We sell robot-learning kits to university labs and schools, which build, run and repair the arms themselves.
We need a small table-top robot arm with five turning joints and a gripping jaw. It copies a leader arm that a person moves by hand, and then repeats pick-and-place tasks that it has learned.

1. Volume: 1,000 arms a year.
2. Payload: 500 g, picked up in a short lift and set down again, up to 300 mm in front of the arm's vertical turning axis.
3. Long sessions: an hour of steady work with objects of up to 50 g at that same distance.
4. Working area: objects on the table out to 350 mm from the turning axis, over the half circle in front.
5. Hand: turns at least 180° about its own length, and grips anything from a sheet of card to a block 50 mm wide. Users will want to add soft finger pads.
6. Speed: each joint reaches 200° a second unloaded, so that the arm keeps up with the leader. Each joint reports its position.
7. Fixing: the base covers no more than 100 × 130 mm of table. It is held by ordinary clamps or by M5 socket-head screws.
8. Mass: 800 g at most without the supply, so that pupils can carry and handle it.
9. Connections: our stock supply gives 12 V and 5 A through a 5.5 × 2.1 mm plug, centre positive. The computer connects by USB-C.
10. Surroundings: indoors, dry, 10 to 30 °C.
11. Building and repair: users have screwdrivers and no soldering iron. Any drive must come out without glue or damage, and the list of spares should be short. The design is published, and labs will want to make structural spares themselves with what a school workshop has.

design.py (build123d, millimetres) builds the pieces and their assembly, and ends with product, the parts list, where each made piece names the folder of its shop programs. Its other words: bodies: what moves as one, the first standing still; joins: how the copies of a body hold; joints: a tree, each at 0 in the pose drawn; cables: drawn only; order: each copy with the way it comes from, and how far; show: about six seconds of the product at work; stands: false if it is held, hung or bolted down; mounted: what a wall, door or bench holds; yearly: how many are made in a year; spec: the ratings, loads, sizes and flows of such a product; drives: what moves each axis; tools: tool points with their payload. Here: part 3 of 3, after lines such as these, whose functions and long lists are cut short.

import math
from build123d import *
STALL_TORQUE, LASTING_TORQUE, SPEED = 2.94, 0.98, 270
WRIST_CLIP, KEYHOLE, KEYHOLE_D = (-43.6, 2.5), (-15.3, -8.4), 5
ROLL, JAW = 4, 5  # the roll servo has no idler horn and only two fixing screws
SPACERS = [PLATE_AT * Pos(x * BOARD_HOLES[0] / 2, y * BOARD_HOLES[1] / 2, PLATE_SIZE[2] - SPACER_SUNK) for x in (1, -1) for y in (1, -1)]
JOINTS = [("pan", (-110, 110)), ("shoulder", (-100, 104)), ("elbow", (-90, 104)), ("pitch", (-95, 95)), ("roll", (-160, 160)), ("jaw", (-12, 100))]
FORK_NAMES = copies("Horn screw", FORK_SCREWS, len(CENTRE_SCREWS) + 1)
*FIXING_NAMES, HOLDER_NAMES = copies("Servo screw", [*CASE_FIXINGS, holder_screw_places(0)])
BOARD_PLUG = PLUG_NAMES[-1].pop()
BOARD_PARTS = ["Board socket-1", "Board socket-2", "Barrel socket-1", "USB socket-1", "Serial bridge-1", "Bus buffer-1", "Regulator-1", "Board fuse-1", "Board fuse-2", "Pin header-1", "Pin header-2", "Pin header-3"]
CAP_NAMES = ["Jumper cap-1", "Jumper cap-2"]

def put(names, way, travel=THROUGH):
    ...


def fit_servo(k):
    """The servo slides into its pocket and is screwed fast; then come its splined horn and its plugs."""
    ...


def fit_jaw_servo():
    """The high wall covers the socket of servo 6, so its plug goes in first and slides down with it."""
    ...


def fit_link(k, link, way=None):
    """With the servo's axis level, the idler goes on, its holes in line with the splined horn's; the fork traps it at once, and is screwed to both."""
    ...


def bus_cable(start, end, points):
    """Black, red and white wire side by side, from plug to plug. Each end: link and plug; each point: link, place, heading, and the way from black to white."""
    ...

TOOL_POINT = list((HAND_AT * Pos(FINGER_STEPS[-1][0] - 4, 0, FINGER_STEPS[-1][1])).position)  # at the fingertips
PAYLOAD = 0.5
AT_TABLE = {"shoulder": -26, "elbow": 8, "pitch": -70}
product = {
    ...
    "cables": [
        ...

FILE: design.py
        *bus_cable(("upper arm", 4), ("forearm", 6), [  # a loop stands out from the elbow, with slack for its whole travel
            ("upper arm", (-44.3, -39, 227), (0, -1, 0.05), (0, 0, -1)),
            ("forearm", (-48.2, -45.8, 228), (-0.87, -0.5, 0.15), (0, 0, -1)),
            ("forearm", (-56, -45.8, 229.3), (-0.87, 0.5, 0.15), (0, 0, -1)),
            ("forearm", (-60, -39, 230.5), (0, 1, 0.15), (0, 0, -1)),
            ("forearm", (-62.3, -33.3, 231.3), (-0.7, 0.7, 0.1), (0, 0, -1)),
            ("forearm", (-68, -30.9, 231.6), (-1, 0, 0), (0, 0, -1)),
            ("forearm", (-81, -30.9, 231.6), (-1, 0, 0), (0, 0, -1)),
            ("forearm", (-112, -30, 229.6), (-1, 0.08, 0), (0, 0, -1)),
            ("forearm", (-163, -27.1, 230), (-1, 0, 0), (0, 0, -1)),
            ("forearm", (-172.5, -27.2, 230), (-1, -0.2, 0), (0, 0, -1))]),
        *bus_cable(("forearm", 7), ("wrist", 9), [
            ("forearm", (-182, -31, 240), (-0.6, -1, -0.3), (0, 0, -1)),
            ("wrist", (-198, -40, 231), (-1, 0, -0.4), (0.3, 0, -1)),
            ("wrist", (-208.6, -32, 227), (0, 1, 0), (0, 0, -1)),
            ("wrist", (-208.6, -21, 227), (0.1, 1, 0), (0, 0, -1))]),

        *bus_cable(("wrist", 8), ("hand", 10), [  # a long loop, for the 105 mm that it needs between its clips at full roll, then round the servo's front to its plug
            ("wrist", (-213.5, -8, 252), (-0.6, 0.7, 0.6), (0, -0.7, 0.7)),
            ("wrist", (-230, WRIST_CLIP[1], 253.1), (-1, 0, 0), (0, -1, 0)),
            ("wrist", (-243, WRIST_CLIP[1], 253.1), (-1, 0, 0), (0, -1, 0)),
            ("wrist", (-252, 16, 252.5), (0.3, 1, -0.2), (-0.8, 0, 0.6)),
            ("wrist", (-238, 30, 245), (1, 0.3, -0.2), (0, 0.2, 1)),
            ("wrist", (-221, 39, 240), (0, 1, -0.1), (0, 0.1, 1)),
            ("wrist", (-234, 46, 239), (-1, 0, 0), (0, 0, 1)),
            ("hand", (-257, 37, 242), (0, -1, 0), (0, 0, 1)),
            ("hand", (-261, 23.4, 241.8), (-1, 0, 0), (0, 0, 1)),
            ("hand", (-266, 23.4, 241.8), (-1, 0, 0), (0, 0, 1)),
            ("hand", (-284, 22, 239), (-1, -0.3, -0.1), (0, 0, 1)),
            ("hand", (-293, 11, 238), (-0.1, -1, 0), (0, 0, 1)),
            ("hand", (-294.5, -21, 238), (-0.15, -1, 0), (0, 0, 1)),
            ("hand", (-289.5, -32.5, 241), (1, 0, 0.3), (0, 0.7, 0.7)),
            ("hand", (-282.7, -24.5, 242.9), (0, 1, 0), (-1, 0, 0))]),
    ],
    "order": [  # the plugs go in with their cables, which are pressed into the clips as each link is fitted
        {"put": ["Base-1"]},
        *fit_servo(0),
        put(["Base holder-1"], (0, 0, 1)), put(HOLDER_NAMES[:1], (0, 1, 0)), put(HOLDER_NAMES[1:], (0, -1, 0)),
        *fit_link(0, "Shoulder-1"),
        put(["Shoulder sleeve-1"], (0, 0, 1)), *fit_servo(1), *fit_link(1, "Upper arm-1"),
        *fit_servo(2), *fit_link(2, "Forearm-1"),
        put(["Wrist sleeve-1"], (-1, 0, 0)), *fit_servo(3),
        {"group": "wrist", "steps": [{"put": ["Wrist-1"]}, *fit_servo(ROLL)]}, *fit_link(3, "@wrist"),
        put(["Fixed jaw-1"], (-1, 0, 0)), put(FORK_NAMES[ROLL], (-1, 0, 0), 110),
        *fit_jaw_servo(), *fit_link(JAW, "Moving jaw-1", (-1, 0, 0)),
        {"group": "board", "steps": [{"put": ["Adapter board-1"]}, put(BOARD_PARTS, (1, 0, 0), 20), put(CAP_NAMES, (1, 0, 0), 20)]},
        {"group": "plate", "steps": [
            {"put": ["Board plate-1"]}, put([f"Spacer-{n + 1}" for n in range(len(SPACERS))], (1, 0, 0), 20),
            put(["@board"], (1, 0, 0), 20), put([f"Board screw-{n + 1}" for n in range(len(SPACERS))], (1, 0, 0), 20)]},
        put(["@plate"], (0, -1, 0)), put([BOARD_PLUG], (1, 0, 0), 20),
    ],
    "show": [
        {"move": {"pan": -60, "shoulder": -10, "elbow": -5, "pitch": -60, "jaw": 60}, "seconds": 1.3},
        {"move": AT_TABLE, "seconds": 0.7},
        {"move": {"jaw": -11}, "seconds": 0.4},
        {"move": {"shoulder": 15, "elbow": -10, "pitch": -40}, "seconds": 0.8},
        {"move": {"pan": 60, "roll": 90}, "seconds": 1.1},
        {"move": AT_TABLE, "seconds": 0.8},
        {"move": {"jaw": 45}, "seconds": 0.4},
        {"move": {"pan": 0, "shoulder": 0, "elbow": 0, "pitch": 0, "roll": 0, "jaw": 0}, "seconds": 1.2},
    ],
    "stands": False,
    "mounted": ["Base-1"],  # by two clamps at a table's edge, over which the supply and USB plugs hang; clamps and leads are left out
    "spec": {
        "grams": 700,
        "size": [445, 111, 267], "volts": 12, "watts": 60,
        "loads": [  # the payload, and the stall torque on every joint; at the jaw that is a pinch of 39 N, which stays within the hand
            {"on": "Fixed jaw-1", "newtons": round(PAYLOAD * 9.81, 1), "way": [0, 0, -1], "at": TOOL_POINT},
            *[{"joint": name, "newton_metres": STALL_TORQUE} for name, _ in JOINTS],
        ],
    },
}
